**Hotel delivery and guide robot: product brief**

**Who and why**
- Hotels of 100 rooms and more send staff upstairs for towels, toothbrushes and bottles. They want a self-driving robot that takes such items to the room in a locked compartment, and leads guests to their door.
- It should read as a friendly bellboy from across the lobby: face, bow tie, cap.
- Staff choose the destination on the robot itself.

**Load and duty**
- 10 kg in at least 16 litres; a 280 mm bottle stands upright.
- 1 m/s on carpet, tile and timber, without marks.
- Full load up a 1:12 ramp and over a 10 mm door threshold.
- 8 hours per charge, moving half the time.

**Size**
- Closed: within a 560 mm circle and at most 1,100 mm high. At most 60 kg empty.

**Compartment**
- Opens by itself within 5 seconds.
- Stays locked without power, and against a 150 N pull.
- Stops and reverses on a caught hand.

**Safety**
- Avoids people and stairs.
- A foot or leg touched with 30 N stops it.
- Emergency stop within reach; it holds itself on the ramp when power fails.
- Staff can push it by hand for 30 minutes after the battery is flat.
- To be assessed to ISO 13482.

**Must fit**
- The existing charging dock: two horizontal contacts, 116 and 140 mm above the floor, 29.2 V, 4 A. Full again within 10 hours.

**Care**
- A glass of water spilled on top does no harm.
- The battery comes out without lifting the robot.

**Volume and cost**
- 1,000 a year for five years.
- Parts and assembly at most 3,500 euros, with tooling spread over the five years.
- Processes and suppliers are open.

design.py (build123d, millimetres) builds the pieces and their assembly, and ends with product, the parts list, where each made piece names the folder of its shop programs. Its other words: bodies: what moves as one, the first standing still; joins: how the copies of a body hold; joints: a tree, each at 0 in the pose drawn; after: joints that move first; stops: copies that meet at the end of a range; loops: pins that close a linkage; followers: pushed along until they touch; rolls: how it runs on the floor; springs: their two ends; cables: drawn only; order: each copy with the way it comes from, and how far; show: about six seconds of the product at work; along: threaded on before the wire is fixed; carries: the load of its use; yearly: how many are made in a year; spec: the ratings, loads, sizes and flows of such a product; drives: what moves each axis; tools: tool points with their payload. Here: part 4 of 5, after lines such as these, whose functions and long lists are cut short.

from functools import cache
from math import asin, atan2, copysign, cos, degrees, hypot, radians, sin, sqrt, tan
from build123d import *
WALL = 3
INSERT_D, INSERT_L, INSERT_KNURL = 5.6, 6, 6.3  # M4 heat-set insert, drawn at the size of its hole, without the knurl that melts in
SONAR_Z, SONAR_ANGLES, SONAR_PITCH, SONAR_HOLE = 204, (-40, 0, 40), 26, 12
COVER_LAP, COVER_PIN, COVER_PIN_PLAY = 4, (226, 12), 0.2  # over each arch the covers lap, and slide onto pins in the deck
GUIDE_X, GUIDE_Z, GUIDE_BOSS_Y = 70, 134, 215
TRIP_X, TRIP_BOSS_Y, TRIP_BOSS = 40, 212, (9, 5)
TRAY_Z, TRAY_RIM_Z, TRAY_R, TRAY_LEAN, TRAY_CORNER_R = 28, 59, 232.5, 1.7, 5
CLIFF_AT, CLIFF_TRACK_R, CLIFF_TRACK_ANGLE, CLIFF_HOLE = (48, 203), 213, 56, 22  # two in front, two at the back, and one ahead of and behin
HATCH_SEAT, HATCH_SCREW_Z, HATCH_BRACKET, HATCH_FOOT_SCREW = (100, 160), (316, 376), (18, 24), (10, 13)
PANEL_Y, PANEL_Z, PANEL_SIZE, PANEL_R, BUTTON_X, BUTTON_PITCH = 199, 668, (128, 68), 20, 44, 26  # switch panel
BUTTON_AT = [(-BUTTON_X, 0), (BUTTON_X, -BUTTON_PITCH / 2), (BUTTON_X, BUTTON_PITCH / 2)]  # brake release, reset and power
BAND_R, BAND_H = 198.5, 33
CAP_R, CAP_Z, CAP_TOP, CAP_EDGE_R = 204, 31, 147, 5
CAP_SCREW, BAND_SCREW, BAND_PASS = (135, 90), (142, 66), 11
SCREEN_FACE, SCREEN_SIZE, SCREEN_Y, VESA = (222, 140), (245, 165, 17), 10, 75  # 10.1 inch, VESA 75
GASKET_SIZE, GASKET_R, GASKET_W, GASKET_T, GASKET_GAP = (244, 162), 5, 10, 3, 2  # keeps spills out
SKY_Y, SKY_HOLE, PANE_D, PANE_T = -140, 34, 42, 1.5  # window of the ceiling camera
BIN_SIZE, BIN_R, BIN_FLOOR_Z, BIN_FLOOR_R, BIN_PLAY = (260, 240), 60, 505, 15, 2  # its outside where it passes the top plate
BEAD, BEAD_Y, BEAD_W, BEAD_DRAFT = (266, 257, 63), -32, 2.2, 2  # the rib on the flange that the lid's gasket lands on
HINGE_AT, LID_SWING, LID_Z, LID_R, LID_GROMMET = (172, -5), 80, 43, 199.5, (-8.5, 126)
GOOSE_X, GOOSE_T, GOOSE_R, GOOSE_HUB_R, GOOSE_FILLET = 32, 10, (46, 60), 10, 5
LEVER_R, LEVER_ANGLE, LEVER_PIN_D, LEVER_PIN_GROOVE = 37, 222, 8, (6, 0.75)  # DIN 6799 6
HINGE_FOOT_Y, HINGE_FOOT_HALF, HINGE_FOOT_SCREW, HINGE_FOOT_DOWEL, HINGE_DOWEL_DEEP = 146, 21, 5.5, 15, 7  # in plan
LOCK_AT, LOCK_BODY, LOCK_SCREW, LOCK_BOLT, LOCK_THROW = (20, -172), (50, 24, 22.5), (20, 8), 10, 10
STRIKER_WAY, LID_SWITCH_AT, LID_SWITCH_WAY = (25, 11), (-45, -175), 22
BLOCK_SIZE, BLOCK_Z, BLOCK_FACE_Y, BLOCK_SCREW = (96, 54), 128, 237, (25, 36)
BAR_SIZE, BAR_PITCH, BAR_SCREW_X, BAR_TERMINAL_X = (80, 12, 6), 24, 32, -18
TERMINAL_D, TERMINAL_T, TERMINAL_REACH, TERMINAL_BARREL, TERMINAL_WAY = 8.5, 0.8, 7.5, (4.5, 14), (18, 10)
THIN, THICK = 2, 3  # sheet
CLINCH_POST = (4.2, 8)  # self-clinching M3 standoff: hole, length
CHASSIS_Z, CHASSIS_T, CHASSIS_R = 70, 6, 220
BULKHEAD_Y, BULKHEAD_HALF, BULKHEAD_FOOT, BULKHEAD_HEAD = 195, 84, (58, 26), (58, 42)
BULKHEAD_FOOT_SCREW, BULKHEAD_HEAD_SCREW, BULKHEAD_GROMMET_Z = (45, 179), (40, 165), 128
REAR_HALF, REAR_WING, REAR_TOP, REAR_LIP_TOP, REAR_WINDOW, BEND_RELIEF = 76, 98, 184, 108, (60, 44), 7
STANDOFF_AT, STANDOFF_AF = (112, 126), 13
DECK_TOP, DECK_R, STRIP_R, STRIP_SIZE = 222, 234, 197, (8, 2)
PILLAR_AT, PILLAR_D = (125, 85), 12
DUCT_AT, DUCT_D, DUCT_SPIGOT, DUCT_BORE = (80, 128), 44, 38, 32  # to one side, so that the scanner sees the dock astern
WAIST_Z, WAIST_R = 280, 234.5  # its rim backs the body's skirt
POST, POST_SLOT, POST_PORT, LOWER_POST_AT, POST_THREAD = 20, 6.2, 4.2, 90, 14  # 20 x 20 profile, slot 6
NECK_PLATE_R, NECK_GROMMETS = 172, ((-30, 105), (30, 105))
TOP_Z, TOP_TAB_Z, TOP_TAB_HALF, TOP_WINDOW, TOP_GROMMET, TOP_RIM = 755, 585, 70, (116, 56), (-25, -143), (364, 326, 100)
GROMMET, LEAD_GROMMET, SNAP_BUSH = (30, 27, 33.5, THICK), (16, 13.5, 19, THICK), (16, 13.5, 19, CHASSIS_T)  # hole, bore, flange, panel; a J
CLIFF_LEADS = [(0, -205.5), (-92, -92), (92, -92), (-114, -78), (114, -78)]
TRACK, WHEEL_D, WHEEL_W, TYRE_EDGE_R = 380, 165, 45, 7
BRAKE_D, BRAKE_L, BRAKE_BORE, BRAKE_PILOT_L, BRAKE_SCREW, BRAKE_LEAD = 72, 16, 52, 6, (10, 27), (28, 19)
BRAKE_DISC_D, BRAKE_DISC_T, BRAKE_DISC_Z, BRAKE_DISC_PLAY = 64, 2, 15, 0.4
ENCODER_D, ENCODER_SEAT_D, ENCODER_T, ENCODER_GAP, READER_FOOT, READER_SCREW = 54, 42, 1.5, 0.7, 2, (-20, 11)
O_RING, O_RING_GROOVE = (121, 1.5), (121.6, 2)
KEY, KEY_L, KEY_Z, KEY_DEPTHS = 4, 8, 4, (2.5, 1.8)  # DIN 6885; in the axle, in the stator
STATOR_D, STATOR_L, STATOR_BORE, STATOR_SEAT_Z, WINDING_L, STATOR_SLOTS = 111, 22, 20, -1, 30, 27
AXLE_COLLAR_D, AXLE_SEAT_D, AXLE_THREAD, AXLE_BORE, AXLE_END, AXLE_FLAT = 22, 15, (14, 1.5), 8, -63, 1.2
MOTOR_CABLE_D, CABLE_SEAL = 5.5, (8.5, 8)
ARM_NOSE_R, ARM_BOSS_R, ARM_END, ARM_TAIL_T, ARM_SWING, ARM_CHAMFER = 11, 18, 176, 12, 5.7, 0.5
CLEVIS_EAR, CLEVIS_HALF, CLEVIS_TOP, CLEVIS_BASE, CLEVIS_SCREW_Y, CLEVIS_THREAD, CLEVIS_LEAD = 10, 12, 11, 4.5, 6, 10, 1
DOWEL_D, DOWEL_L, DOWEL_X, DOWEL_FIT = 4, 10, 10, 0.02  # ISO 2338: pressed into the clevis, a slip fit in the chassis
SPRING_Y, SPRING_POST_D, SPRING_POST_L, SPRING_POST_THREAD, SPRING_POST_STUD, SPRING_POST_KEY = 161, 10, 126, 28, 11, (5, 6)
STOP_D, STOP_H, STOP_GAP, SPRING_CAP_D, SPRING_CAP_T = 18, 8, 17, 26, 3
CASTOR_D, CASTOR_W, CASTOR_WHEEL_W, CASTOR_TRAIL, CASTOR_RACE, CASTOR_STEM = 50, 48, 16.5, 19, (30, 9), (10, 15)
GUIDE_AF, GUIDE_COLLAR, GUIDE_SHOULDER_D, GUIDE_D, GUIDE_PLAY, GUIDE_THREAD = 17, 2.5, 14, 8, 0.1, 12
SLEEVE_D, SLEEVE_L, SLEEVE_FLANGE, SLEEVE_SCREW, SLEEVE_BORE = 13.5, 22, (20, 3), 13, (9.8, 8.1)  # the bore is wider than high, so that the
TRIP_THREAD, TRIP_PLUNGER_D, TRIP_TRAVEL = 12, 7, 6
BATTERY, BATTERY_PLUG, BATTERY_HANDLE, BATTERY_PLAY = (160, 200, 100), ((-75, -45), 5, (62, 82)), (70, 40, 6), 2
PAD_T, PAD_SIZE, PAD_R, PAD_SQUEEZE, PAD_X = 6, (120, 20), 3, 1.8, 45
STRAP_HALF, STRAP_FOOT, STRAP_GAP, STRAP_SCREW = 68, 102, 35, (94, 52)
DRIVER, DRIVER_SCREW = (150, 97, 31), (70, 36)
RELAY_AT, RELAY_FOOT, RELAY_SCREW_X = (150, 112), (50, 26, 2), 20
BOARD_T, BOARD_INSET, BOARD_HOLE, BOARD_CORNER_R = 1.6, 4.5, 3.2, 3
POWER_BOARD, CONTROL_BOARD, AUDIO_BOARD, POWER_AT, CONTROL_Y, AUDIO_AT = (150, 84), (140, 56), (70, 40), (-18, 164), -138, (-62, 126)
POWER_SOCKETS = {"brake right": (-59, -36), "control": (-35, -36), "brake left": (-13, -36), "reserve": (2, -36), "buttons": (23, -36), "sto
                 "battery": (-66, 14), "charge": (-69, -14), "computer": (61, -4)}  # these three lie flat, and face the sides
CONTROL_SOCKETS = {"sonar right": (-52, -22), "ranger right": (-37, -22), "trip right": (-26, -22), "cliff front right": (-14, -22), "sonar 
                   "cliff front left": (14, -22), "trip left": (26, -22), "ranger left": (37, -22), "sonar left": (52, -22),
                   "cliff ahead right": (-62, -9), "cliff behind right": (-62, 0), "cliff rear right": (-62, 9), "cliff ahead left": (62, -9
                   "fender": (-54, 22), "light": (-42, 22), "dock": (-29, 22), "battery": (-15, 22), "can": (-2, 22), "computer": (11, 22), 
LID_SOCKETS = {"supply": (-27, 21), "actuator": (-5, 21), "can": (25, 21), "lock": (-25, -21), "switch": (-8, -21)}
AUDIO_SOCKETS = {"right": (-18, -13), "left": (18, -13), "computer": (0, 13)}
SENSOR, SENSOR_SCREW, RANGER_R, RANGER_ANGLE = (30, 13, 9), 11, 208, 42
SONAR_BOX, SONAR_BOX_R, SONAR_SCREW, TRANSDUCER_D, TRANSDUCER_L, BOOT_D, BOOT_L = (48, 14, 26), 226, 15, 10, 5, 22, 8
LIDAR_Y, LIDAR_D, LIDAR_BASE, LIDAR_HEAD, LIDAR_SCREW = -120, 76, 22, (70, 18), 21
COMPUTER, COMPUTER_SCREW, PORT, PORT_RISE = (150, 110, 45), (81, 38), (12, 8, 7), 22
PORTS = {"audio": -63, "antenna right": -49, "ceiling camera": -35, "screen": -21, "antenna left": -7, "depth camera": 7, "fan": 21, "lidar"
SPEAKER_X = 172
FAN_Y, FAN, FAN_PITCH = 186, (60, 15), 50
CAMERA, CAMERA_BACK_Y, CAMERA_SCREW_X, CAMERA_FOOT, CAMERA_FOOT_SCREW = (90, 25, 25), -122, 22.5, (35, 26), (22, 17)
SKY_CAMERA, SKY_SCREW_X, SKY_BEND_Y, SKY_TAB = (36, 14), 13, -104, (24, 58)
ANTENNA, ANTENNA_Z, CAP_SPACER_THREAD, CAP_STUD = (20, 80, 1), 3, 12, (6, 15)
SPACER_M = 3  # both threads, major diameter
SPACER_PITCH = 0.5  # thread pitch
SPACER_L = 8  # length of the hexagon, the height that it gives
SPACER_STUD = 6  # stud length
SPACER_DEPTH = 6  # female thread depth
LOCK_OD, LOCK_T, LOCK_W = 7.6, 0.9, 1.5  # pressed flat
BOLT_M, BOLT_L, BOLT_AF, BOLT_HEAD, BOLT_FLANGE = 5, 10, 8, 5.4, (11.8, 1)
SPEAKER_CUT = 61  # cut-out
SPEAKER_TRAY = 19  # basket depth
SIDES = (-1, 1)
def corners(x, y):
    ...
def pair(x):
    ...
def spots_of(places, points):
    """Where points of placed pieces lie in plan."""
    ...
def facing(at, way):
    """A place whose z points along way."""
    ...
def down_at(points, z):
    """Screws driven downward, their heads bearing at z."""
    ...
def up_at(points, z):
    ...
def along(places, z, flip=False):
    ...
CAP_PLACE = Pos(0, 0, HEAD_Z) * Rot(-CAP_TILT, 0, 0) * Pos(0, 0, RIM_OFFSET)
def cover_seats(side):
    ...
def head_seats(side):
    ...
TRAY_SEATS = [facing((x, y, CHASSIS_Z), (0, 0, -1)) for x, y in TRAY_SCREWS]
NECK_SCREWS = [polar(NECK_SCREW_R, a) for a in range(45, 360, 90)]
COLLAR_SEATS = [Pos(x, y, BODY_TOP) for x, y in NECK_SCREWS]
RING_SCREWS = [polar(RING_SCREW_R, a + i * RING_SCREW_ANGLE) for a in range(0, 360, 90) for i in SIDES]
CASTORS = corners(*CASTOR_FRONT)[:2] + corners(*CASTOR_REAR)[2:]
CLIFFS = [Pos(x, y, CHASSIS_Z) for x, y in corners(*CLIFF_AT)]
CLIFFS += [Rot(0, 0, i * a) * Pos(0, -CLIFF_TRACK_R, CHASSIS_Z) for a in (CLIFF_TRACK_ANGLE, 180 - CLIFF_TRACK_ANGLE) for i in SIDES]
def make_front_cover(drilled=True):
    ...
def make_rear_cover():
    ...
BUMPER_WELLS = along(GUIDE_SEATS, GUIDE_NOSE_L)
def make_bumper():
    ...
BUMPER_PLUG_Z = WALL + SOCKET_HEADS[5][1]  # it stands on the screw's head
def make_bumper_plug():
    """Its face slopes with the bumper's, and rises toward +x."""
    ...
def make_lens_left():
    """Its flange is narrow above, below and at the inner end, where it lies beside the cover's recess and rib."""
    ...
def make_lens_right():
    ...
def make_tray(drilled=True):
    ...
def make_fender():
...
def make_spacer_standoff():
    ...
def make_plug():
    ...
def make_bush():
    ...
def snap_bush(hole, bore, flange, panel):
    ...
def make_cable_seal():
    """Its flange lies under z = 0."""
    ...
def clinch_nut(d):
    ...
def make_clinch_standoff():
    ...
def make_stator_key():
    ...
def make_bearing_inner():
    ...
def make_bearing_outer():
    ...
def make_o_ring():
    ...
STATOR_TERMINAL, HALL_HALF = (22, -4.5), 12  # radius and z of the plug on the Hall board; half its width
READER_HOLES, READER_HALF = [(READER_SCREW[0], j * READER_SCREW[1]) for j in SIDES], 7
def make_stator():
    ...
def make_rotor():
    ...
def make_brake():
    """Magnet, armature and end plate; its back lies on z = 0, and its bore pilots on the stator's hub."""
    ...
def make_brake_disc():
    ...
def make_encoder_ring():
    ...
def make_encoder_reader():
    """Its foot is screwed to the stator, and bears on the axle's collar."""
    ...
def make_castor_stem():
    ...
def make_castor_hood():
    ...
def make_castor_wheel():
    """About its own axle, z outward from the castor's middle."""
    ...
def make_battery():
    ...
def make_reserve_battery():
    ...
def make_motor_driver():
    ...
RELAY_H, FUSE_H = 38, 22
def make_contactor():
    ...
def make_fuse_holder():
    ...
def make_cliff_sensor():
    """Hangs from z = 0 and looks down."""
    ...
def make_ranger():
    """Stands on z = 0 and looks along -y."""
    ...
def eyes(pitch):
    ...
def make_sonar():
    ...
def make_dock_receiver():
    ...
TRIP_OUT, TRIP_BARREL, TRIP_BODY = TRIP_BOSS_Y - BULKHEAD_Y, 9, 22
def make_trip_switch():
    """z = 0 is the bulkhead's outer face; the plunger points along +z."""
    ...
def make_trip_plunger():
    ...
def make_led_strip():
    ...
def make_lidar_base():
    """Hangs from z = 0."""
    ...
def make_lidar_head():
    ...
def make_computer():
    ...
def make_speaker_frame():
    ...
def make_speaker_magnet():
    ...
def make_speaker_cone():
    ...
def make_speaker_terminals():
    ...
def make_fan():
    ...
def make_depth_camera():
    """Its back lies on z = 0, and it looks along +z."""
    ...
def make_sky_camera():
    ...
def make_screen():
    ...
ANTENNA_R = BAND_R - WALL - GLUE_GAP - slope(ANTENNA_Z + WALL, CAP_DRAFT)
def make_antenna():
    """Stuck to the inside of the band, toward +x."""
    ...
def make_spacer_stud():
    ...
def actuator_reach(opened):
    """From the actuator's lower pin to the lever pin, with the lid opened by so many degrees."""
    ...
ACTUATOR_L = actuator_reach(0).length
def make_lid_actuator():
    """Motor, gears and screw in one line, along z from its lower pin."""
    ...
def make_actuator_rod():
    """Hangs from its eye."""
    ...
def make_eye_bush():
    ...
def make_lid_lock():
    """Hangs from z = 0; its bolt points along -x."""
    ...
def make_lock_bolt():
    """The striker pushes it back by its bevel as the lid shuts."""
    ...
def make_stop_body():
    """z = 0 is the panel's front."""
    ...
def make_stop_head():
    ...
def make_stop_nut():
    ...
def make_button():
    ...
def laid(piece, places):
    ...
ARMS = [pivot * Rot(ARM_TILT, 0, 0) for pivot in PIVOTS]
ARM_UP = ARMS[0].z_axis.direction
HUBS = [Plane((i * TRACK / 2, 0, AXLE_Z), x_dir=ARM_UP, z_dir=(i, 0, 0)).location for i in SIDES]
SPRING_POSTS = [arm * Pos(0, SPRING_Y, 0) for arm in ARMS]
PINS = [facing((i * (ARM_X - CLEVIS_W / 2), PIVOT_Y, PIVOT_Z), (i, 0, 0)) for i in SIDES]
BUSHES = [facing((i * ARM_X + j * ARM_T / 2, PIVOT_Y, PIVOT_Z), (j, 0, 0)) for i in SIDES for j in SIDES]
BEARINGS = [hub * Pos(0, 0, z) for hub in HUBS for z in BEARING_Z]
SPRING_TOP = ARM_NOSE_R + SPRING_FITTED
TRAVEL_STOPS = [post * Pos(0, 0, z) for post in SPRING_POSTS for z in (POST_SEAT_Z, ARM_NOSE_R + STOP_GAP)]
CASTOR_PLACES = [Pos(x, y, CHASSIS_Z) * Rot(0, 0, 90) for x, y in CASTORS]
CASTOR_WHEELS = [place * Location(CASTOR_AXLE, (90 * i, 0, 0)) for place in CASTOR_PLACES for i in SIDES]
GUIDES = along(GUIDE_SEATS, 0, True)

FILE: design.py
BUMPER_PLUGS = [well * Pos(0, 0, BUMPER_PLUG_Z) * Rot(0, 0, a) for well, a in zip(BUMPER_WELLS, (0, 180))]
TRIPS = [facing((i * TRIP_X, -BULKHEAD_Y, GUIDE_Z), (0, -1, 0)) for i in SIDES]
BLOCK_PLACE = facing((0, BULKHEAD_Y, BLOCK_Z), (0, 1, 0))
LIDAR_PLACE = Pos(0, LIDAR_Y, WAIST_Z)
CAMERA_PLACE = Pos(0, CAMERA_BACK_Y, NECK_TOP) * CAMERA_SEAT
SCREEN_PLACE = CAP_PLACE * Pos(0, 0, SCREEN_PLATE_TOP)
SKY_PLACE = SCREEN_PLACE * SKY_SEAT
STOP_PLACE = facing((0, PANEL_Y, PANEL_Z), (0, 1, 0))
BUTTONS = [STOP_PLACE * Pos(x, y) for x, y in BUTTON_AT]
CAP_SEATS = [CAP_PLACE * Pos(x, y, 0) for x, y in corners(*CAP_SCREW)]
ANTENNAS = [CAP_PLACE * Rot(0, 0, a) for a in (180, 0)]
HINGE_ARMS = [HINGE_PLACE * Pos(x, 0) for x, _ in pair(GOOSE_X)]
HINGE_BUSHES = [HINGE_PLACE * facing((i * LEVER_W / 2, 0, 0), (i, 0, 0)) for i in SIDES]
HINGE_PIN_PLACE = HINGE_PLACE * facing((HINGE_PIN_L / 2, 0, 0), (-1, 0, 0))
LEVER_PIN_PLACE = HINGE_PLACE * facing((LEVER_W / 2, *LEVER_AT), (-1, 0, 0))
ACTUATOR_PIN = ACTUATOR_FOOT * facing((-CLEVIS_W / 2, 0, 0), (1, 0, 0))
ACTUATOR_PLACE = Plane(ACTUATOR_FOOT.position, x_dir=(1, 0, 0), z_dir=actuator_reach(0)).location
LID_DOWELS = down_at(spots_of([ACTUATOR_FOOT], pair(DOWEL_X)), NECK_TOP + CLEVIS_BASE - DOWEL_L) + down_at(HINGE_DOWELS, TOP_Z + THICK + HINGE_DOWEL_DEEP - DOWEL_L)
LOCK_PLACE = CAP_PLACE * Pos(*LOCK_AT, CAP_BRACKET_Z)
LID_SWITCH_PLACE = CAP_PLACE * Pos(*LID_SWITCH_AT, CAP_BRACKET_Z + THICK)
LID_PRESSED = CAP_BRACKET_Z + THICK + TRIP_OUT - LID_Z  # how far the shut lid holds the switch's plunger in
LOWER_POSTS = corners(LOWER_POST_AT, LOWER_POST_AT)
GROMMETS = down_at(NECK_GROMMETS, NECK_TOP) + down_at([TOP_GROMMET], TOP_Z + THICK) + [facing((0, -BULKHEAD_Y, BULKHEAD_GROMMET_Z), (0, -1, 0)), CAP_PLACE * Pos(*LID_GROMMET, CAP_SPACER_Z)]
INSERTS = along(head_seats(-1), 0, True)
SPEAKERS = up_at(pair(SPEAKER_X), WAIST_Z)
BOARD_SPACERS = down_at(CONTROL_HOLES, CHASSIS_TOP)
BOARD_POSTS = up_at(POWER_HOLES, DECK_TOP) + down_at(AUDIO_HOLES, WAIST_Z)
LID_BOARD_POSTS = down_at(LID_BOARD_HOLES, NECK_Z)
PADS = [Pos(x, 0, STRAP_TOP - THIN - PAD_T) * Rot(0, 0, 90) for x, _ in pair(PAD_X)] + [facing((0, REAR_LIP_Y, REAR_LIP_TOP - 3 - PAD_SIZE[1] / 2), (0, -1, 0))]
BLOCK_SEATS = [BLOCK_PLACE * Pos(x, y) for x, y in corners(*BLOCK_SCREW)]
TERMINALS = [BLOCK_PLACE * place for place in up_at([(BAR_TERMINAL_X, j * BAR_PITCH / 2) for j in SIDES], BLOCK_H)]
BOOTS = [sonar * eye for sonar in SONARS for eye in eyes(SONAR_PITCH)]

NUTS = {  # self-clinching: sheet, places
    "Clinch nut M4": {
        "Bulkhead-1": along(cover_seats(-1), -THICK, True),
        "Rear panel-1": along(cover_seats(1) + BLOCK_SEATS, -THICK, True),
        "Battery strap-1": up_at(corners(*DRIVER_SCREW), STRAP_TOP - THIN),
        "Waist plate-1": up_at(corners(*COMPUTER_SCREW) + FAN_HOLES + RESERVE_HOLES, WAIST_Z),
        "Hatch bracket-1": along(HATCH_SEATS[::2], -THICK, True),
        "Hatch bracket-2": along(HATCH_SEATS[1::2], -THICK, True),
        "Neck plate-1": up_at(NECK_SCREWS + CAMERA_FOOT_HOLES, NECK_Z),
        "Top plate-1": up_at(CAP_BRACKET_HOLES, TOP_Z) + along(head_seats(1), -THICK, True),
        "Cap bracket-1": along(BAND_SEATS, CAP_BRACKET_Z, True)},
    "Clinch nut M5": {
        "Bulkhead-1": down_at(FRONT_FEET, CHASSIS_TOP + THICK) + up_at(DECK_TIES, DECK_Z - THICK)},
}
NUT_SEATS = [(f"{name}-{n}", sheet, place) for name, sheets in NUTS.items()
             for n, (sheet, place) in enumerate([(sheet, place) for sheet, places in sheets.items() for place in places], 1)]

SCREWS = {  # name: standard, diameter, length, places; all are set with a medium threadlocker that suits ABS
    "Hub screw": ("ISO4762", 3, 10, [hub * place for hub in HUBS for place in up_at(HUB_SCREWS, -WHEEL_W / 2)]),
    "Brake screw": ("ISO4762", 3, 10, [hub * place for hub in HUBS for place in up_at(corners(*BRAKE_SCREW), STATOR_SEAT_Z)]),
    "Reader screw": ("ISO4762", 3, 5, [hub * place for hub in HUBS for place in up_at(READER_HOLES, STATOR_SEAT_Z - READER_FOOT)]),
    "Clevis screw": ("ISO4762", 5, 14, down_at(CLEVIS_SCREWS, CHASSIS_TOP)),
    "Footing screw": ("ISO4762", 5, 14, up_at(FOOTINGS, CHASSIS_Z)),
    "Bulkhead screw": ("ISO4762", 5, 12, up_at(FRONT_FEET, CHASSIS_Z)),
    "Panel screw": ("ISO4762", 5, 12, [facing((x, BULKHEAD_Y, z), (0, 1, 0)) for x, z in PANEL_HOLES]),
    "Sleeve screw": ("ISO4762", 3, 6, [facing((x, -BULKHEAD_Y - SLEEVE_FLANGE[1], z), (0, -1, 0)) for x, z in SLEEVE_HOLES]),
    "Standoff screw": ("ISO7380", 6, 16, up_at(corners(*STANDOFF_AT), CHASSIS_Z) + down_at(corners(*STANDOFF_AT), DECK_TOP)),
    "Deck screw": ("ISO7380", 5, 8, down_at(DECK_TIES, DECK_TOP)),
    "Strap screw": ("ISO4762", 5, 10, down_at(corners(*STRAP_SCREW), CHASSIS_TOP + 2 * THIN)),

    "Driver screw": ("ISO4762", 4, 8, down_at(corners(*DRIVER_SCREW), STRAP_TOP + THICK)),
    "Relay screw": ("ISO4762", 4, 8, down_at(RELAY_HOLES, CHASSIS_TOP + RELAY_FOOT[2])),
    "Board screw": ("ISO4762", 3, 6, along(BOARD_SPACERS, SPACER_L + BOARD_T) + along(BOARD_POSTS + LID_BOARD_POSTS, CLINCH_POST[1] + BOARD_T)),
    "Sensor screw": ("ISO4762", 3, 14, down_at(RANGER_HOLES, CHASSIS_TOP + SENSOR[2]) + up_at(CLIFF_HOLES, CHASSIS_Z - SENSOR[2])),
    "Bar screw": ("ISO4762", 4, 8, [BLOCK_PLACE * place for place in up_at(corners(BAR_SCREW_X, BAR_PITCH / 2), BLOCK_H - WALL)]),
    "Terminal screw": ("ISO4762", 4, 6, along(TERMINALS, TERMINAL_T + LOCK_T)),
    "Block screw": ("ISO4762", 4, 8, along(BLOCK_SEATS, WALL)),
    "Tray screw": ("ISO4762", 4, 8, along(TRAY_SEATS, WALL)),
    "Cover screw": ("ISO4762", 4, 8, along(cover_seats(-1) + cover_seats(1), WALL)),
    "Bumper screw": ("ISO4762", 5, 10, along(BUMPER_WELLS, WALL)),
    "Sonar screw": ("ISO7380", 3, 8, down_at(SONAR_HOLES, DECK_TOP)),
    "Pillar screw": ("ISO7380", 6, 12, up_at(corners(*PILLAR_AT), DECK_Z) + down_at(corners(*PILLAR_AT), WAIST_TOP)),
    "Post screw": ("ISO7380", 5, 14, up_at(LOWER_POSTS, WAIST_Z) + up_at(UPPER_POSTS, NECK_Z) + down_at(LOWER_POSTS, NECK_TOP) + down_at(UPPER_POSTS, TOP_Z + THICK)),
    "Lidar screw": ("ISO4762", 3, 8, down_at(LIDAR_HOLES, WAIST_TOP)),
    "Computer screw": ("ISO4762", 4, 8, down_at(corners(*COMPUTER_SCREW), WAIST_TOP + THIN)),
    "Reserve screw": ("ISO4762", 4, 8, down_at(RESERVE_HOLES, WAIST_TOP + THIN)),
    "Speaker screw": ("ISO4762", 3, 5, up_at(SPEAKER_HOLES, WAIST_Z - 0.8)),
    "Fan screw": ("ISO4762", 4, 20, down_at(FAN_HOLES, WAIST_TOP + FAN[1])),
    "Foot screw": ("ISO4762", 3, 6, down_at(HATCH_FOOT_HOLES, WAIST_TOP + THICK)),
    "Hatch screw": ("ISO4762", 4, 8, along(HATCH_SEATS, WALL)),
    "Collar screw": ("ISO4762", 4, 12, along(COLLAR_SEATS, WALL)),
    "Camera screw": ("ISO4762", 3, 6, [place * screw_at for place, x in ((CAMERA_PLACE, CAMERA_SCREW_X), (SKY_PLACE, SKY_SCREW_X)) for screw_at in up_at(pair(x), -THIN)]),
    "Bracket screw": ("ISO4762", 4, 8, down_at(CAMERA_FOOT_HOLES, NECK_TOP + THIN) + down_at(CAP_BRACKET_HOLES, TOP_Z + 2 * THICK)),
    "Screen screw": ("ISO4762", 4, 8, [SCREEN_PLACE * place for place in up_at(SCREEN_HOLES, -THIN)]),
    "Actuator screw": ("ISO4762", 5, 12, up_at(spots_of([ACTUATOR_FOOT], CLEVIS_HOLES), NECK_Z)),
    "Hinge screw": ("ISO7380", 5, 12, up_at(spots_of(HINGE_FEET, HINGE_FOOT_HOLES), TOP_Z)),
    "Tie screw": ("ISO7380", 5, 12, [CAP_PLACE * place for place in down_at(HINGE_TIES, CAP_BRACKET_Z + THICK)]),
    "Lock screw": ("ISO4762", 3, 25, [LOCK_PLACE * place for place in up_at(LOCK_HOLES, -LOCK_BODY[2])]),
    "Band screw": ("ISO4762", 4, 12, along(BAND_SEATS, BAND_H + WALL)),
    "Striker screw": ("ISO4762", 3, 6, [CAP_PLACE * Pos(*STRIKER_AT) * place for place in down_at(STRIKER_HOLES, CAP_SPACER_Z)]),
    "Lid screw": ("ISO4762", 5, 12, [CAP_PLACE * place for place in down_at(spots_of(GOOSE_SPOTS, GOOSE_HOLES), CAP_SPACER_Z)]),
    "Cap screw": ("ISO4762", 4, 14, along(CAP_SEATS, SCREEN_PLATE_TOP + WALL)),
    "Head screw": ("ISO4762", 4, 8, along(head_seats(-1), -THICK, True) + along(head_seats(1), WALL)),
}


def nuts(d):
    return laid(clinch_nut(d), sum(NUTS[f"Clinch nut M{d}"].values(), []))
LOCKED_SCREWS = ("Camera screw", "Screen screw", "Lid screw", "Striker screw")  # short grips on the moving lid


def screws(name):
    *size, places = SCREWS[name]
    return laid(screw(*size), places)


if __name__ == "__main__":
    assembly = Compound(children=[
        Pos(0, 0, CHASSIS_Z) * make_chassis(),  # Chassis-1
        Pos(0, -BULKHEAD_Y, CHASSIS_TOP) * make_bulkhead(),  # Bulkhead-1
        Pos(0, 0, CHASSIS_TOP) * make_rear_panel(),  # Rear panel-1
        *laid(make_panel_post(), PANEL_POSTS),  # Panel post
        *laid(make_standoff(), down_at(corners(*STANDOFF_AT), CHASSIS_TOP)),  # Standoff
        Pos(0, 0, DECK_Z) * make_deck(),  # Deck-1
        *laid(make_pillar(), down_at(corners(*PILLAR_AT), DECK_TOP)),  # Pillar
        Pos(*DUCT_AT, DECK_TOP) * make_cable_duct(),  # Cable duct-1
        Pos(0, 0, WAIST_Z) * make_waist_plate(),  # Waist plate-1
        *laid(make_hatch_bracket(), down_at(corners(*HATCH_SEAT)[2:], WAIST_TOP)),  # Hatch bracket
        *laid(make_lower_post(), down_at(LOWER_POSTS, WAIST_TOP)),  # Lower post
        Pos(0, 0, NECK_Z) * make_neck_plate(),  # Neck plate-1
        *laid(make_upper_post(), down_at(UPPER_POSTS, NECK_TOP)),  # Upper post
        Pos(0, 0, TOP_Z) * make_top_plate(),  # Top plate-1
        Pos(0, 0, TOP_Z + THICK) * make_cap_bracket(),  # Cap bracket-1
        make_bin(),  # Bin-1
        *laid(make_hinge_block(), HINGE_FEET),  # Hinge block
        *laid(make_hinge_arm(), HINGE_ARMS),  # Hinge arm
        HINGE_PIN_PLACE * make_hinge_pin(),  # Hinge pin-1
        LEVER_PIN_PLACE * make_lever_pin(),  # Lever pin-1
        *laid(e_clip(LEVER_PIN_GROOVE[0], 12, 0.7), [LEVER_PIN_PLACE * Pos(0, 0, z) for z in LEVER_GROOVES]),  # Lever clip
        ACTUATOR_PLACE * make_lid_actuator(),  # Lid actuator-1
        ACTUATOR_PLACE * Pos(0, 0, ACTUATOR_L) * make_actuator_rod(),  # Actuator rod-1
        ACTUATOR_PLACE * facing((0, 0, ACTUATOR_L), (1, 0, 0)) * make_eye_bush(),  # Eye bush-1
        LOCK_PLACE * make_lid_lock(),  # Lid lock-1
        LOCK_PLACE * make_lock_bolt(),  # Lock bolt-1
        LID_SWITCH_PLACE * make_trip_switch(),  # Lid switch-1
        LID_SWITCH_PLACE * Pos(0, 0, -LID_PRESSED) * make_trip_plunger(),  # Lid plunger-1
        CAP_PLACE * Pos(0, 0, LID_Z) * make_lid_plate(),  # Lid plate-1
        CAP_PLACE * Pos(0, BEAD_Y, LID_Z - GASKET_T) * make_lid_gasket(),  # Lid gasket-1
        CAP_PLACE * Pos(*STRIKER_AT, LID_Z) * make_striker(),  # Striker-1
        *laid(make_spacer_stud(), along(CAP_SEATS, LID_Z)),  # Spacer stud
        SCREEN_PLACE * make_screen_plate(),  # Screen plate-1
        Pos(0, CAMERA_BACK_Y, NECK_TOP) * make_camera_bracket(),  # Camera bracket-1
        Pos(0, 0, CHASSIS_TOP) * make_battery_tray(),  # Battery tray-1
        Pos(0, 0, CHASSIS_TOP + THIN) * make_battery_strap(),  # Battery strap-1
        *laid(make_battery_pad(), PADS),  # Battery pad
        *laid(make_axle(), HUBS),  # Axle
        *laid(make_stator(), HUBS),  # Stator
        *laid(make_stator_key(), [hub * Pos(STATOR_BORE / 2 - KEY_DEPTHS[0], 0, KEY_Z) for hub in HUBS]),  # Stator key
        *laid(make_cable_seal(), along(HUBS, AXLE_END)),  # Cable seal
        *laid(make_rotor(), HUBS),  # Rotor
        *laid(make_brake(), along(HUBS, SPIDER_Z)),  # Brake
        *laid(make_brake_disc(), along(HUBS, BRAKE_DISC_Z)),  # Brake disc
        *laid(make_wave_washer(), along(HUBS, SPIDER_END_Z)),  # Wave washer
        *laid(make_hub_shell(), HUBS),  # Hub shell
        *laid(make_hub_cover(), HUBS),  # Hub cover
        *laid(make_tyre(), HUBS),  # Tyre
        *laid(make_bearing_inner(), BEARINGS),  # Bearing inner ring
        *laid(make_bearing_outer(), BEARINGS),  # Bearing outer ring
        *laid(make_o_ring(), along(HUBS, GROOVE_Z + O_RING_GROOVE[1] / 2)),  # Hub seal
        *laid(make_encoder_ring(), along(HUBS, ENCODER_Z)),  # Encoder ring
        *laid(make_encoder_reader(), HUBS),  # Encoder reader
        *laid(make_thread_guard(), along(HUBS, ARM_FACE_Z)),  # Thread guard
        *laid(nut(AXLE_THREAD[0], 21, 7), along(HUBS, ARM_BACK_Z, True)),  # Axle nut
        *laid(make_set_screw(), [arm * Pos(0, AXLE_AT[0], AXLE_AT[1] + AXLE_SEAT_D / 2 - AXLE_FLAT + SET_SCREW_L) for arm in ARMS]),  # Set screw
        *laid(make_swing_arm(), ARMS),  # Swing arm
        *laid(make_bush(), BUSHES + HINGE_BUSHES),  # Pivot bush
        *laid(make_clevis(), along(PIVOTS, 0, True) + [ACTUATOR_FOOT]),  # Clevis
        *laid(make_dowel(), down_at(DOWELS[::2], CHASSIS_Z - CLEVIS_BASE) + LID_DOWELS),  # Dowel
        *laid(make_diamond_pin(), down_at(DOWELS[1::2], CHASSIS_Z - CLEVIS_BASE)),  # Diamond pin
        *laid(make_pivot_pin(), PINS + [ACTUATOR_PIN]),  # Pivot pin
        *laid(e_clip(PIN_GROOVE[0], 16, 1), along(PINS + [ACTUATOR_PIN], PIN_GRIP) + [HINGE_PIN_PLACE * Pos(0, 0, z) for z in HINGE_GROOVES]),  # Pivot clip
        *laid(make_post_foot(), POST_FEET),  # Post foot
        *laid(make_spring_post(), along(SPRING_POSTS, POST_SEAT_Z)),  # Spring post
        *laid(make_travel_stop(), TRAVEL_STOPS),  # Travel stop
        *laid(make_wheel_spring(), along(SPRING_POSTS, ARM_NOSE_R)),  # Wheel spring
        *laid(make_spring_cap(), along(SPRING_POSTS, SPRING_TOP)),  # Spring cap
        *laid(nut(SPRING_POST_D, 16, 8.4, 3), along(SPRING_POSTS, SPRING_TOP + SPRING_CAP_T)),  # Preload nut
        *laid(make_castor_stem(), CASTOR_PLACES),  # Castor stem
        *laid(make_castor_hood(), CASTOR_PLACES),  # Castor hood
        *laid(make_castor_wheel(), CASTOR_WHEELS),  # Castor wheel
        *laid(nut(CASTOR_STEM[0], 16, 5), down_at(CASTORS, CHASSIS_TOP)),  # Castor nut
        *laid(make_guide_pin(), GUIDES),  # Guide pin
        *laid(make_guide_sleeve(), along(GUIDES, SLEEVE_FACE + SLEEVE_FLANGE[1])),  # Guide sleeve
        *laid(make_bumper_spring(), along(GUIDES, GUIDE_COLLAR)),  # Bumper spring
        *laid(make_guide_bolt(), along(GUIDES, GUIDE_L)),  # Guide bolt
        *laid(make_trip_switch(), TRIPS),  # Trip switch
        *laid(make_trip_plunger(), TRIPS),  # Trip plunger
        *laid(nut(TRIP_THREAD, 18, 6), TRIPS + [LID_SWITCH_PLACE]),  # Trip nut
        Pos(0, 0, BATTERY_Z) * make_battery(),  # Battery-1
        RESERVE_PLACE * make_reserve_battery(),  # Reserve battery-1
        Pos(0, 0, STRAP_TOP) * make_motor_driver(),  # Motor driver-1
        Pos(*RELAY_AT, CHASSIS_TOP) * make_contactor(),  # Contactor-1
        Pos(-RELAY_AT[0], RELAY_AT[1], CHASSIS_TOP) * make_fuse_holder(),  # Main fuse-1
        POWER_PLACE * make_power_board(),  # Power board-1
        CONTROL_PLACE * make_control_board(),  # Control board-1
        AUDIO_PLACE * make_audio_board(),  # Audio board-1
        LID_BOARD_PLACE * make_lid_board(),  # Lid board-1
        *laid(make_spacer_standoff(), BOARD_SPACERS),  # Board spacer
        *laid(make_clinch_standoff(), BOARD_POSTS + up_at(corners(*COVER_PIN), DECK_TOP) + LID_BOARD_POSTS),  # Clinch standoff
        *laid(make_cliff_sensor(), CLIFFS),  # Cliff sensor
        *laid(make_ranger(), RANGERS),  # Ranger
        *laid(make_sonar(), SONARS),  # Sonar
        *laid(make_sonar_boot(), BOOTS),  # Sonar boot
        RECEIVER_PLACE * make_dock_receiver(),  # Dock receiver-1
        Pos(0, 0, DECK_TOP) * make_led_strip(),  # LED strip-1
        LIDAR_PLACE * make_lidar_base(),  # Lidar base-1
        LIDAR_PLACE * make_lidar_head(),  # Lidar head-1
        Pos(0, 0, WAIST_TOP) * make_computer(),  # Computer-1
        *laid(make_speaker_frame(), SPEAKERS),  # Speaker frame
        *laid(make_speaker_magnet(), SPEAKERS),  # Speaker magnet
        *laid(make_speaker_cone(), SPEAKERS),  # Speaker cone
        *laid(make_speaker_terminals(), SPEAKERS),  # Speaker terminals
        Pos(0, FAN_Y, WAIST_TOP) * make_fan(),  # Fan-1
        CAMERA_PLACE * make_depth_camera(),  # Depth camera-1
        SKY_PLACE * make_sky_camera(),  # Ceiling camera-1
        SCREEN_PLACE * Pos(0, SCREEN_Y, 0) * make_screen(),  # Screen-1
        SCREEN_PLACE * Pos(0, SCREEN_Y, SCREEN_SIZE[2]) * make_screen_gasket(),  # Screen gasket-1
        *laid(make_antenna(), ANTENNAS),  # Antenna
        *laid(snap_bush(*GROMMET), GROMMETS),  # Grommet
        Pos(*LIGHT_LEAD, DECK_TOP) * snap_bush(*LEAD_GROMMET),  # Lead grommet-1
        *laid(snap_bush(*SNAP_BUSH), down_at(CLIFF_LEADS, CHASSIS_TOP)),  # Snap bush
        STOP_PLACE * make_stop_body(),  # Stop button-1
        STOP_PLACE * make_stop_head(),  # Stop head-1
        *laid(make_stop_nut(), along([STOP_PLACE], -WALL, True)),  # Stop nut
        *laid(make_button(), BUTTONS[:1]),  # Release button
        *laid(nut(16, 19, 3), along(BUTTONS[:1], -WALL, True)),  # Release nut
        *laid(make_button(), BUTTONS[1:2]),  # Reset button
        *laid(nut(16, 19, 3), along(BUTTONS[1:2], -WALL, True)),  # Reset nut
        *laid(make_button(), BUTTONS[2:]),  # Push button
        *laid(nut(16, 19, 3), along(BUTTONS[2:], -WALL, True)),  # Button nut
        BLOCK_PLACE * make_contact_block(),  # Contact block-1
        *laid(make_contact_bar(), [BLOCK_PLACE * Pos(0, j * BAR_PITCH / 2, BLOCK_H) for j in SIDES]),  # Contact bar
        *laid(make_ring_terminal(), TERMINALS),  # Ring terminal
        *laid(make_lock_washer(), along(TERMINALS, TERMINAL_T)),  # Lock washer
        make_tray(),  # Tray-1
        make_fender(),  # Fender-1
        *laid(make_wheel_cover(), [Rot(0, 0, a) for a in (180, 0)]),  # Wheel cover
        make_front_cover(),  # Front cover-1
        make_rear_cover(),  # Rear cover-1
        make_bumper(),  # Bumper-1

        *laid(make_bumper_plug(), BUMPER_PLUGS),  # Bumper plug
        make_lens_left(),  # Lens left-1
        make_lens_right(),  # Lens right-1
        make_light_ring(),  # Light ring-1
        make_body_shell(),  # Body shell-1
        make_hatch(),  # Hatch-1
        make_collar(),  # Collar-1
        make_bow_tie(),  # Bow tie-1
        make_head_front(),  # Head front-1
        make_head_rear(),  # Head rear-1
        make_eye_left(),  # Eye left-1
        make_eye_right(),  # Eye right-1
        make_smile(),  # Smile-1
        CAP_PLACE * make_band(),  # Band-1
        CAP_PLACE * make_cap(),  # Cap-1
        CAP_PLACE * Pos(0, SKY_Y, CAP_TOP - PANE_T) * make_sky_pane(),  # Camera pane-1
        *laid(make_cap_spacer(), along(CAP_SEATS, CAP_SPACER_Z)),  # Cap spacer
        *laid(make_plug(), along(CAP_SEATS, CAP_TOP)),  # Plug
        *laid(make_insert(), INSERTS),  # Insert
        *nuts(4),  # Clinch nut M4
        *nuts(5),  # Clinch nut M5
        *laid(make_tapping_screw(), up_at(RING_SCREWS, DECK_Z)),  # Ring screw
        *screws("Hub screw"),  # Hub screw
        *screws("Brake screw"),  # Brake screw
        *screws("Reader screw"),  # Reader screw
        *screws("Clevis screw"),  # Clevis screw
        *screws("Footing screw"),  # Footing screw
        *screws("Bulkhead screw"),  # Bulkhead screw
        *screws("Panel screw"),  # Panel screw
        *screws("Sleeve screw"),  # Sleeve screw
        *screws("Standoff screw"),  # Standoff screw
        *screws("Deck screw"),  # Deck screw
        *screws("Strap screw"),  # Strap screw
        *screws("Driver screw"),  # Driver screw
        *screws("Relay screw"),  # Relay screw
        *screws("Board screw"),  # Board screw
        *screws("Sensor screw"),  # Sensor screw
        *screws("Bar screw"),  # Bar screw
        *screws("Terminal screw"),  # Terminal screw
        *screws("Block screw"),  # Block screw
        *screws("Tray screw"),  # Tray screw
        *screws("Cover screw"),  # Cover screw
        *screws("Bumper screw"),  # Bumper screw
        *screws("Sonar screw"),  # Sonar screw
        *screws("Pillar screw"),  # Pillar screw
        *screws("Post screw"),  # Post screw
        *screws("Lidar screw"),  # Lidar screw
        *screws("Computer screw"),  # Computer screw
        *screws("Reserve screw"),  # Reserve screw
        *screws("Speaker screw"),  # Speaker screw
        *screws("Fan screw"),  # Fan screw
        *screws("Foot screw"),  # Foot screw
        *screws("Hatch screw"),  # Hatch screw
        *screws("Collar screw"),  # Collar screw
        *screws("Camera screw"),  # Camera screw
        *screws("Bracket screw"),  # Bracket screw
        *screws("Screen screw"),  # Screen screw
        *screws("Actuator screw"),  # Actuator screw
        *screws("Hinge screw"),  # Hinge screw
        *screws("Tie screw"),  # Tie screw
        *screws("Lock screw"),  # Lock screw
        *screws("Striker screw"),  # Striker screw
        *screws("Lid screw"),  # Lid screw
        *screws("Band screw"),  # Band screw
        *screws("Cap screw"),  # Cap screw
        *screws("Head screw"),  # Head screw
    ])


# ---------------------------------------------------------------- the product

WHITE, BLUE, BLACK, GREY, ZINC = "#f1f1ef paint", "#146ec0 paint", "black plastic", "dark grey paint", "zinc steel"
STEEL, SHEET, FREE_STEEL = "mild steel S235", "steel DC01", "free-cutting steel 11SMnPb30"
X, Y, Z = Vector(1, 0, 0), Vector(0, 1, 0), Vector(0, 0, 1)
CAP_UP, CAP_BACK, ACTUATOR_UP = CAP_PLACE.z_axis.direction, CAP_PLACE.y_axis.direction, ACTUATOR_PLACE.z_axis.direction
HANDS = ((1, -1, "right"), (2, 1, "left"))  # copy, side, name


def made(name, material, finish, **words):
    return {name: {"folder": name.lower().replace(" ", "_"), "material": material, "finish": finish, **words}}


def bought(name, what, material=None, finish=None, grams=None, **words):
    return {name: {"bought": what, **{k: v for k, v in dict(material=material, finish=finish, grams=grams).items() if v}, **words}}


PITCH = {3: 0.5, 4: 0.7, 5: 0.8, 6: 1, 8: 1.25, 10: 1.5}


def thread(d, z0, z1, points=((0, 0),), male=False, pitch=None):
    return [{"male": male, "d": d, "pitch": pitch or PITCH[d], "from": [x, y, z0], "to": [x, y, z1]} for x, y in points]


def copies(name, *numbers):
    return [f"{name}-{n}" for n in numbers]


def first(name, count, start=1):
    return copies(name, *range(start, start + count))


def one(*names):
    return [f"{name}-1" for name in names]


def put(names, way=Z, travel=60):
    return {"put": names, "from": [round(v, 6) for v in way], "travel": travel}


def axially(placed, travel):
    """Steps that put (copy, place) pairs, each along its own axis."""
    ways = {}
    for name, place in placed:
        ways.setdefault(tuple(round(v, 6) + 0 for v in place.z_axis.direction), []).append(name)
    return [put(names, way, travel) for way, names in ways.items()]


def driven(name, *numbers):
    """Steps that drive these screws, or all of that name."""
    _, _, length, places = SCREWS[name]
    return axially([(f"{name}-{n}", places[n - 1]) for n in numbers or range(1, len(places) + 1)], length + 3)


def clinched(sheet):
    return axially([(name, place) for name, owner, place in NUT_SEATS if owner == sheet], 8)


def group(name, base, *steps, way=Z, travel=300, **more):
    """Builds on base aside, then brings the whole in."""
    return [{"group": name, "steps": [{"put": base}, *steps]}, put(["@" + name], way, travel) | more]


def drive_module(n, side, hand):
    """Each bearing is pressed into its casting first, and then slides onto the axle. The module comes in from the side, and up onto its two pins."""
    out, inner, outer = X * side, 2 * n - 1, 2 * n
    own = lambda *names: [f"{name}-{n}" for name in names]
    bearing = lambda k: [f"Bearing inner ring-{k}", f"Bearing outer ring-{k}"]
    built, _ = group(
        f"{hand} drive", own("Axle"), put(own("Stator key"), ARM_UP, 10), put(own("Stator"), out), put(own("Brake", "Brake disc"), out, 30), *driven("Brake screw", *range(4 * n - 3, 4 * n + 1)),
        put(own("Encoder reader"), -out, 80), *driven("Reader screw", inner, outer), put(own("Wave washer"), out, 20),
        *group(f"{hand} hub", own("Hub shell"), {"put": own("Tyre"), "in_place": "poured"}, put(bearing(outer), -out), put(own("Rotor"), -out), way=out, travel=70),
        *group(f"{hand} hub cover", own("Hub cover"), put(bearing(inner), out, 20), put(own("Hub seal"), out, 20), put(own("Encoder ring"), out, 20), way=-out, travel=80),
        *driven("Hub screw", *range(6 * n - 5, 6 * n + 1)), put(own("Thread guard"), -out),
        *group(f"{hand} arm", own("Swing arm"), put(copies("Pivot bush", inner), -X, 20), put(copies("Pivot bush", outer), X, 20), way=-out, travel=60),
        put(own("Axle nut"), -out, 20), put(own("Cable seal"), -out, 20), put(own("Set screw"), ARM_UP, 30),
        *group(f"{hand} clevis", own("Clevis"), put(own("Dowel", "Diamond pin"), Z, 15)), put(own("Pivot pin"), -out, 70), put(own("Pivot clip"), -Y, 25))
    return [built, {"put": [f"@{hand} drive"], "path": [[0, 0, -7], [side * 130, 0, 0]]}]


def castor(n):
    return copies("Castor stem", n) + copies("Castor hood", n) + copies("Castor wheel", 2 * n - 1, 2 * n)


def cable(d, finish, *points, on_arm=None, count=0):
    """A cable through corner points, each rounded at more than three diameters. Its first count points ride on an arm, or another body that moves."""
    points = [Vector(p) for p in points]
    ways = [(b - a).normalized() for a, b in zip(points, points[1:])]
    through = [(0, points[0], ways[0])]
    for k, (corner, before, after) in enumerate(zip(points[1:], ways, ways[1:]), 1):
        back = 3.1 * d * tan(radians(before.get_angle(after)) / 2)
        through += [(k, corner - before * back, before), (k, corner + after * back, after)] if back > 0.01 else [(k, corner, after)]
    through.append((len(points), points[-1], ways[-1]))
    return {"d": d, "finish": finish, "through": [[on_arm if k < count else "frame", [round(v, 2) for v in at], [round(v, 4) for v in way]] for k, at, way in through]}


def socket(place, at, z, dx=0):
    """The last two points of a cable that drops from z onto a board's socket."""
    x, y, top = (place * Pos(at[0] + dx, at[1], BOARD_T)).position
    return (x, y, z), (x, y, top)


def control(name, z):
    return socket(CONTROL_PLACE, CONTROL_SOCKETS[name], z)


def power(name, z, dx=0):
    return socket(POWER_PLACE, POWER_SOCKETS[name], z, dx)


def power_side(name, reach, dy=0):
    """The last two points of a cable that runs level into a socket at the power board's side, from reach beyond its edge."""
    x, y = POWER_SOCKETS[name]
    return on(POWER_PLACE, *[(u, y + dy, BOARD_T + 2.5) for u in (copysign(POWER_BOARD[0] / 2 + reach, x), x)])


def audio(name, dx=0):
    return socket(AUDIO_PLACE, AUDIO_SOCKETS[name], PORT_Z + 9, dx)


def lid_socket(name):
    return socket(LID_BOARD_PLACE, LID_SOCKETS[name], UNDER_BIN_Z - 10)


UNDER_BIN_Z, BEHIND_BIN_Y = BIN_FLOOR_Z - 13, BIN_SIZE[1] / 2 + 5
RED_WIRE, BLACK_WIRE, GREY_WIRE = "red plastic", "black rubber", "grey plastic"
PORT_Z, PORT_Y = WAIST_TOP + PORT_RISE, COMPUTER[1] / 2 + PORT[1]
PLUG_Z, PLUG_Y = STRAP_TOP + 15, DRIVER[1] / 2
PACK_Y, RELAY_X, RELAY_Y = BATTERY[1] / 2 + BATTERY_PLUG[1], *RELAY_AT
FUSE_TOP, RELAY_TOP = CHASSIS_TOP + FUSE_H, CHASSIS_TOP + RELAY_H
CLIFF_Z = CHASSIS_Z - SENSOR[2] + 2
LOOM_Z, TRAY_LEAD_Z = 191, TRAY_Z + WALL + 2  # under the power board; on the tray's floor
SPEAKER_WAYS = {"right": [(-125, 113)], "left": [(-26, 150), (112, 150)]}
TAG_Y, TAG_Z = SPEAKER_CUT / 2 - 1, WAIST_Z + SPEAKER_TRAY + 1.25
LOOM = {"antenna right": -10, "ceiling camera": -6.5, "screen": -1, "antenna left": 3.5, "depth camera": 7.5}  # side by side in the grommets


def on(place, *points):
    return [(place * Pos(*point)).position for point in points]


def in_duct(dx, dy, *heights):
    return [(DUCT_AT[0] + dx, DUCT_AT[1] + dy, z) for z in heights]


def to_port(port, z):
    """Down from z behind the computer, and into a port."""
    return (PORTS[port], 92, z), (PORTS[port], 92, PORT_Z), (PORTS[port], PORT_Y, PORT_Z)


def from_neck(port, z):
    """Down from z through the neck's right grommet to the computer."""
    x, y = NECK_GROMMETS[0]
    return (x + LOOM[port], y, z), (x + LOOM[port], y, 400), *to_port(port, 360)


def from_lid(port, d, x, inset, *start):
    """Through the lid's grommet and down the right hinge arm, to which it is tied; a loop behind the bin gives it the arm's travel."""
    tied = [*start, *on(HINGE_PLACE, *[(x, y, z) for y, z in ((-49, 80), (-49, 35), (-53, 0), (-48, -25))])]
    loop_x, neck_x = -100 + inset, NECK_GROMMETS[0][0] + LOOM[port]
    return cable(d, BLACK_WIRE, *tied, (x, 140, 690), (x, 150, 640 - inset), (loop_x, 150, 635 - inset), (loop_x, 148, 585 + inset), (neck_x, 148, 570 + inset),
                 (neck_x, BEHIND_BIN_Y, BIN_FLOOR_Z), *from_neck(port, 470), on_arm="lid", count=len(tied))


def from_brow(dx, name):
    """Down through the top plate's grommet, in front of the bin and under it to the lid board."""
    x, y = TOP_GROMMET
    return (x + dx, y, 790), (x + dx, y, 700), (dx - 54, -122, 540), (dx - 54, -120, UNDER_BIN_Z - 10), *lid_socket(name)


def to_button(x, y, button, depth):
    """Up behind the bin to the back of a button."""
    _, face, z = button.position
    return (x, y, UNDER_BIN_Z), (x, y, z), (x, face - depth, z)


def to_panel(duct, neck, button, depth):
    """Up through the duct and the neck's left grommet to the back of a button."""
    u, v, _ = Vector(NECK_GROMMETS[1]) + Vector(neck)
    return *in_duct(*duct, LOOM_Z, 340), (u, v, 410), (u, v, 468), *to_button(button.position.X, BEHIND_BIN_Y + max(neck[0], 0), button, depth)


def side_cables(n, i, hand):
    hub, ranger, sonar, (front_x, front_y), (lead_x, lead_y) = HUBS[n - 1], RANGERS[n - 1], SONARS[2 * n - 2], CLIFF_AT, CLIFF_LEADS[n]
    outer_x, outer_y = CLIFF_LEADS[2 + n]
    (hall_r, hall_z), (brake_x, brake_y), plug_x, sensor_z = STATOR_TERMINAL, BRAKE_LEAD, i * (DRIVER[0] / 2 - 3), CLIFF_Z - CHASSIS_Z
    return [
        cable(MOTOR_CABLE_D, BLACK_WIRE, *on(hub, (hall_r, 0, hall_z), (0, 0, hall_z), (0, 0, AXLE_END)), (i * 104, 0, AXLE_Z), (i * 104, -28, 140), (i * 104, 0, PLUG_Z),
              (plug_x, 0, PLUG_Z), on_arm=f"{hand} arm", count=4),
        cable(1.5, RED_WIRE, *on(hub, (brake_x, brake_y, SPIDER_Z), (brake_x, brake_y, hall_z), (brake_x, HALL_HALF, hall_z)), on_arm=f"{hand} arm", count=4),
        cable(1.5, GREY_WIRE, *on(hub, *[(x, y, hall_z) for x, y in ((-brake_x, -READER_HALF), (-brake_x, -brake_y), (brake_x, -brake_y), (brake_x, -HALL_HALF))]), on_arm=f"{hand} arm", count=5),
        cable(3, RED_WIRE, (plug_x, 14, 194.5), (i * 92, 14, 194.5), (i * 92, 85, 194.5), *power(f"brake {hand}", 194.5)),
        cable(3, GREY_WIRE, (i * (front_x - SENSOR[0] / 2), -front_y, CLIFF_Z), (i * 2, -front_y, CLIFF_Z), (i * 2, -front_y, 98), (i * 6, -212, 124), (i * 6, -185, 124),
              *control(f"cliff front {hand}", 124)),
        cable(3, GREY_WIRE, *on(CLIFFS[3 + n], (-i * SENSOR[0] / 2, 0, sensor_z), (-i * 28, 0, sensor_z)), (i * 115, -115, CLIFF_Z), (lead_x + i * 3, lead_y, CLIFF_Z),
              (lead_x + i * 3, lead_y, 100), (lead_x + i * 3, -125, 100), *control(f"cliff ahead {hand}", 100)),
        cable(3, GREY_WIRE, *on(CLIFFS[5 + n], (0, SENSOR[1] / 2, sensor_z), (0, 23, sensor_z)), (i * 98, 80, CLIFF_Z), (i * 98, -40, CLIFF_Z), (outer_x, outer_y + 3, CLIFF_Z),
              (outer_x, outer_y + 3, 112), *control(f"cliff behind {hand}", 112)),
        cable(3, GREY_WIRE, (i * front_x, front_y - SENSOR[1] / 2, CLIFF_Z), (i * front_x, 0, CLIFF_Z), (lead_x - i * 3, lead_y, CLIFF_Z), (lead_x - i * 3, lead_y, 106),
              (lead_x - i * 3, -116, 106), *control(f"cliff rear {hand}", 106)),
        cable(3, GREY_WIRE, *on(ranger, *[(0, SENSOR[1] / 2 + y, SENSOR[2] / 2 + z) for y, z in ((0, 0), (11, 0), (11, 33))]), (i * 56, -150, 113.5), *control(f"ranger {hand}", 113.5)),
        cable(3, GREY_WIRE, (i * TRIP_X, THICK + TRIP_BODY - BULKHEAD_Y, GUIDE_Z), (i * TRIP_X, -142, GUIDE_Z), (i * TRIP_X, -142, 108), *control(f"trip {hand}", 108)),
        cable(3, GREY_WIRE, *on(sonar, *[(0, SONAR_BOX[1] / 2 + y, SONAR_Z - DECK_Z) for y in (0, 16)]), *control(f"sonar {hand}", SONAR_Z - 8)),
        *[cable(1.5, colour, *audio(hand, dx)[::-1], *[(x + dx, y + i * dx, PORT_Z + 9) for x, y in SPEAKER_WAYS[hand]], (i * SPEAKER_X + 2.4 * dx, 50, TAG_Z), (i * SPEAKER_X + 2.4 * dx, TAG_Y, TAG_Z))
          for colour, dx in ((RED_WIRE, -1.25), (BLACK_WIRE, 1.25))],
        cable(1.5, BLACK_WIRE, *on(ANTENNAS[n - 1], *[(ANTENNA_R - inset, 0, ANTENNA_Z + 5) for inset in (ANTENNA[2], 8)]), (i * 187, 20, 720), (i * 132, 20, 540), (i * 132, 20, UNDER_BIN_Z),
              *from_neck(f"antenna {hand}", UNDER_BIN_Z)),
    ]


product = {
    "name": "Hotel guide and delivery robot",
    "yearly": 1000,
    "pieces": {
        **made("Chassis", STEEL, GREY), **made("Bulkhead", STEEL, GREY), **made("Rear panel", STEEL, GREY), **made("Deck", STEEL, "white paint"), **made("Waist plate", STEEL, GREY),
        **made("Neck plate", STEEL, ZINC), **made("Top plate", STEEL, ZINC), **made("Cap bracket", STEEL, ZINC), **made("Hatch bracket", STEEL, ZINC), **made("Camera bracket", SHEET, ZINC),
        **made("Screen plate", "aluminium 5052-H32", "aluminium"), **made("Battery tray", SHEET, ZINC), **made("Battery strap", SHEET, ZINC),
        **made("Battery pad", "foam", "black rubber"), **made("Standoff", FREE_STEEL, ZINC), **made("Pillar", FREE_STEEL, "blackened steel"),
        **made("Cable duct", "acetal (POM)", "white plastic"), **made("Lower post", "aluminium 6063-T6", "aluminium"), **made("Upper post", "aluminium 6063-T6", "aluminium"),
        **made("Axle", "steel C45", "blackened steel", threads=thread(AXLE_THREAD[0], AXLE_END, ARM_BACK_Z, male=True, pitch=AXLE_THREAD[1])),
        **made("Hub shell", "aluminium A380", "aluminium"), **made("Hub cover", "aluminium A380", "aluminium"), **made("Tyre", "rubber NR", "grey rubber"),  # a non-marking compound
        **made("Thread guard", "aluminium 6061-T6", "aluminium"), **made("Swing arm", STEEL, ZINC), **made("Clevis", STEEL, ZINC), **made("Pivot pin", "stainless steel 303", "steel"),
        **made("Post foot", STEEL, ZINC), **made("Panel post", "aluminium 6061-T6", "aluminium"), **made("Cap spacer", "aluminium 6061-T6", "aluminium"),
        **made("Sonar boot", "foam", "black rubber"), **made("Screen gasket", "foam", "black rubber"),
        **made("Spring post", FREE_STEEL, ZINC), **made("Spring cap", "aluminium 6061-T6", "aluminium"), **made("Travel stop", "rubber NR", "black rubber"),
        **made("Wheel spring", "spring steel", "steel"), **made("Bumper spring", "spring steel", "steel"), **made("Guide pin", "stainless steel 303", "steel"),
        **made("Guide sleeve", "acetal (POM)", "white plastic"), **made("Contact block", "ABS V0", BLACK), **made("Contact bar", "brass C360", "nickel"),
        **made("Power board", "FR4", "green plastic"), **made("Control board", "FR4", "green plastic"), **made("Audio board", "FR4", "green plastic"),
        **made("Tray", "ABS", "#222224 plastic"), **made("Wheel cover", "ABS", WHITE), **made("Front cover", "ABS", WHITE), **made("Rear cover", "ABS", WHITE),
        # Lenses and bow tie are of a PC that looks dark and passes infrared; their finishes give the look alone
        **made("Bumper", "ABS", WHITE), **made("Lens left", "PC", "#3c1418 plastic"), **made("Lens right", "PC", "#3c1418 plastic"), **made("Light ring", "PC", "#1418ff plastic"),
        **made("Body shell", "ABS", BLUE), **made("Hatch", "ABS", BLUE), **made("Collar", "ABS", BLUE), **made("Bow tie", "PC", BLACK), **made("Head front", "ABS", WHITE), **made("Head rear", "ABS", WHITE),
        **made("Eye left", "PC", BLACK), **made("Eye right", "PC", BLACK), **made("Smile", "PC", BLACK), **made("Band", "ABS", BLACK), **made("Cap", "ABS", BLUE),
        **made("Bin", "ABS", "#d9d9d6 plastic"), **made("Lid plate", "aluminium 5052-H32", "aluminium"), **made("Lid gasket", "foam", "black rubber"), **made("Striker", STEEL, ZINC),
        **made("Hinge arm", "aluminium 6061-T6", "aluminium"), **made("Hinge block", "aluminium 6061-T6", "aluminium"),
        **made("Hinge pin", "stainless steel 303", "steel"), **made("Lever pin", "stainless steel 303", "steel"), **made("Lid board", "FR4", "green plastic"),
        **made("Camera pane", "acrylic", "clear"), **made("Bumper plug", "silicone", "#f1f1ef plastic"),
        **{name: {"bought": f"{standard} M{d}x{length}" + " with thread lock patch" * (name in LOCKED_SCREWS)} for name, (standard, d, length, _) in SCREWS.items()},
        # Set screws, axle nuts, castor nuts, spring posts and guide bolts take threadlocker too; no join says so
        **bought("Ring screw", "TAPPING 3.5x13"), **bought("Set screw", "ISO4026 M8x12"), **bought("Dowel", "ISO2338 4x10"),
        **bought("Diamond pin", "diamond locating pin 4 x 10, collar 5 x 1, shank r6, head f7 with 1 mm lands, hardened and ground", "steel", "steel", 0.9),
        **bought("Insert", f"heat-set insert M4 x 6, {INSERT_KNURL} over its knurl, for a {INSERT_D} hole", "brass", "brass", 0.7, threads=thread(4, -INSERT_L, 0)),
        **bought("Axle nut", "ISO4035 M14x1.5"), **bought("Preload nut", "ISO7040 M10"), **bought("Castor nut", "ISO4035 M10"),
        **bought("Trip nut", "ISO4035 M12x1"), **bought("Pivot clip", "DIN6799 8"), **bought("Hub seal", "ORING 121x1.5"),
        **bought("Clinch nut M4", "CLINCH M4"), **bought("Clinch nut M5", "CLINCH M5"), **bought("Clinch standoff", "STANDOFF M3x8"),
        **bought("Bearing inner ring", "BEARING 6003"), **bought("Bearing outer ring", "BEARING 6003"),  # 2RS, drawn without balls and seals
        **bought("Wave washer", "wave spring washer 17 x 24 x 0.25, for 17 mm shaft, 30 N", "spring steel", "bright steel", 0.432, flexible=True),
        **bought("Lock washer", "spring lock washer M4, DIN 127 B, 4.1 x 7.6 x 0.9", "zinc steel", ZINC, 0.186),
        **bought("Guide bolt", "hex flange bolt M5 x 10, class 8.8, zinc plated, DIN 6921", "steel, class 8.8", ZINC, 4.2, threads=thread(BOLT_M, -1.6, -BOLT_L, male=True)),
        **bought("Ring terminal", "crimp ring terminal M4, bent 90 degrees, 1.5-2.5 mm2", "copper, tinned", "tin", 0.8),
        **bought("Fender", "pressure-sensitive safety edge, ISO 13856-2, D-section 28 x 18, self-adhesive, 1460 long, 25 N at 3 mm, 8k2 end resistor, with lead", "rubber EPDM", "black rubber", 380),
        **bought("Stator key", "parallel key DIN6885 A 4 x 4 x 8, steel C45", "steel", "steel", 0.9),
        **bought("Cable seal", "single-cable seal for an 8 mm bore, cable 5.5, silicone", "silicone", "black rubber", 0.4),
        **bought("Pivot bush", "flanged plain bush 10 x 12 x 10, flange 18, plastic", "filled pa6 with solid lubricant", "dark grey plastic", 0.7),
        **bought("Grommet", "nylon snap bushing for a 30 mm hole, 27 bore, 3 mm panel", "pa6", BLACK, 1.3, flexible=True),
        **bought("Lead grommet", "nylon snap bushing for a 16 mm hole, 13.5 bore, 3 mm panel", "pa6", BLACK, 0.6, flexible=True),
        **bought("Snap bush", "nylon snap bushing for a 16 mm hole, 13.5 bore, 6 mm panel", "pa6", BLACK, 0.8, flexible=True),
        **bought("Plug", "hole plug for a 9.5 mm hole, soft", "TPE", "#146ec0 plastic", 0.4),
        **bought("Board spacer", "male-female hexagon standoff M3 x 8 + 6, 5.5 across flats, brass", "brass", "brass", 1.78,
                 threads=thread(SPACER_M, -1.5 * SPACER_PITCH, -SPACER_STUD, male=True) + thread(SPACER_M, SPACER_L, SPACER_L - SPACER_DEPTH)),
        **bought("Stator", HUB_MOTOR := "frameless outer-rotor hub motor 124 x 22, 24 V 150 W, 5 N m, 12 N m peak, Hall sensors", "electrical steel", "copper", 1250,
                 threads=thread(3, STATOR_SEAT_Z, SPIDER_Z, READER_HOLES)),
        **bought("Rotor", HUB_MOTOR, "steel", "steel", 370),
        **bought("Brake", BRAKE := "slim spring-applied brake 72 x 16, 4 N m, 24 V, 12 W to open, 2 W to hold", "steel", ZINC, 270, threads=thread(3, 0, BRAKE_PILOT_L + 2, corners(*BRAKE_SCREW))),
        **bought("Brake disc", BRAKE, "steel", "dark grey paint", 20),
        **bought("Encoder ring", ENCODER := "magnetic encoder ring and reader 54, axial, 5 V, 4096 steps", "steel", "black plastic", 9),
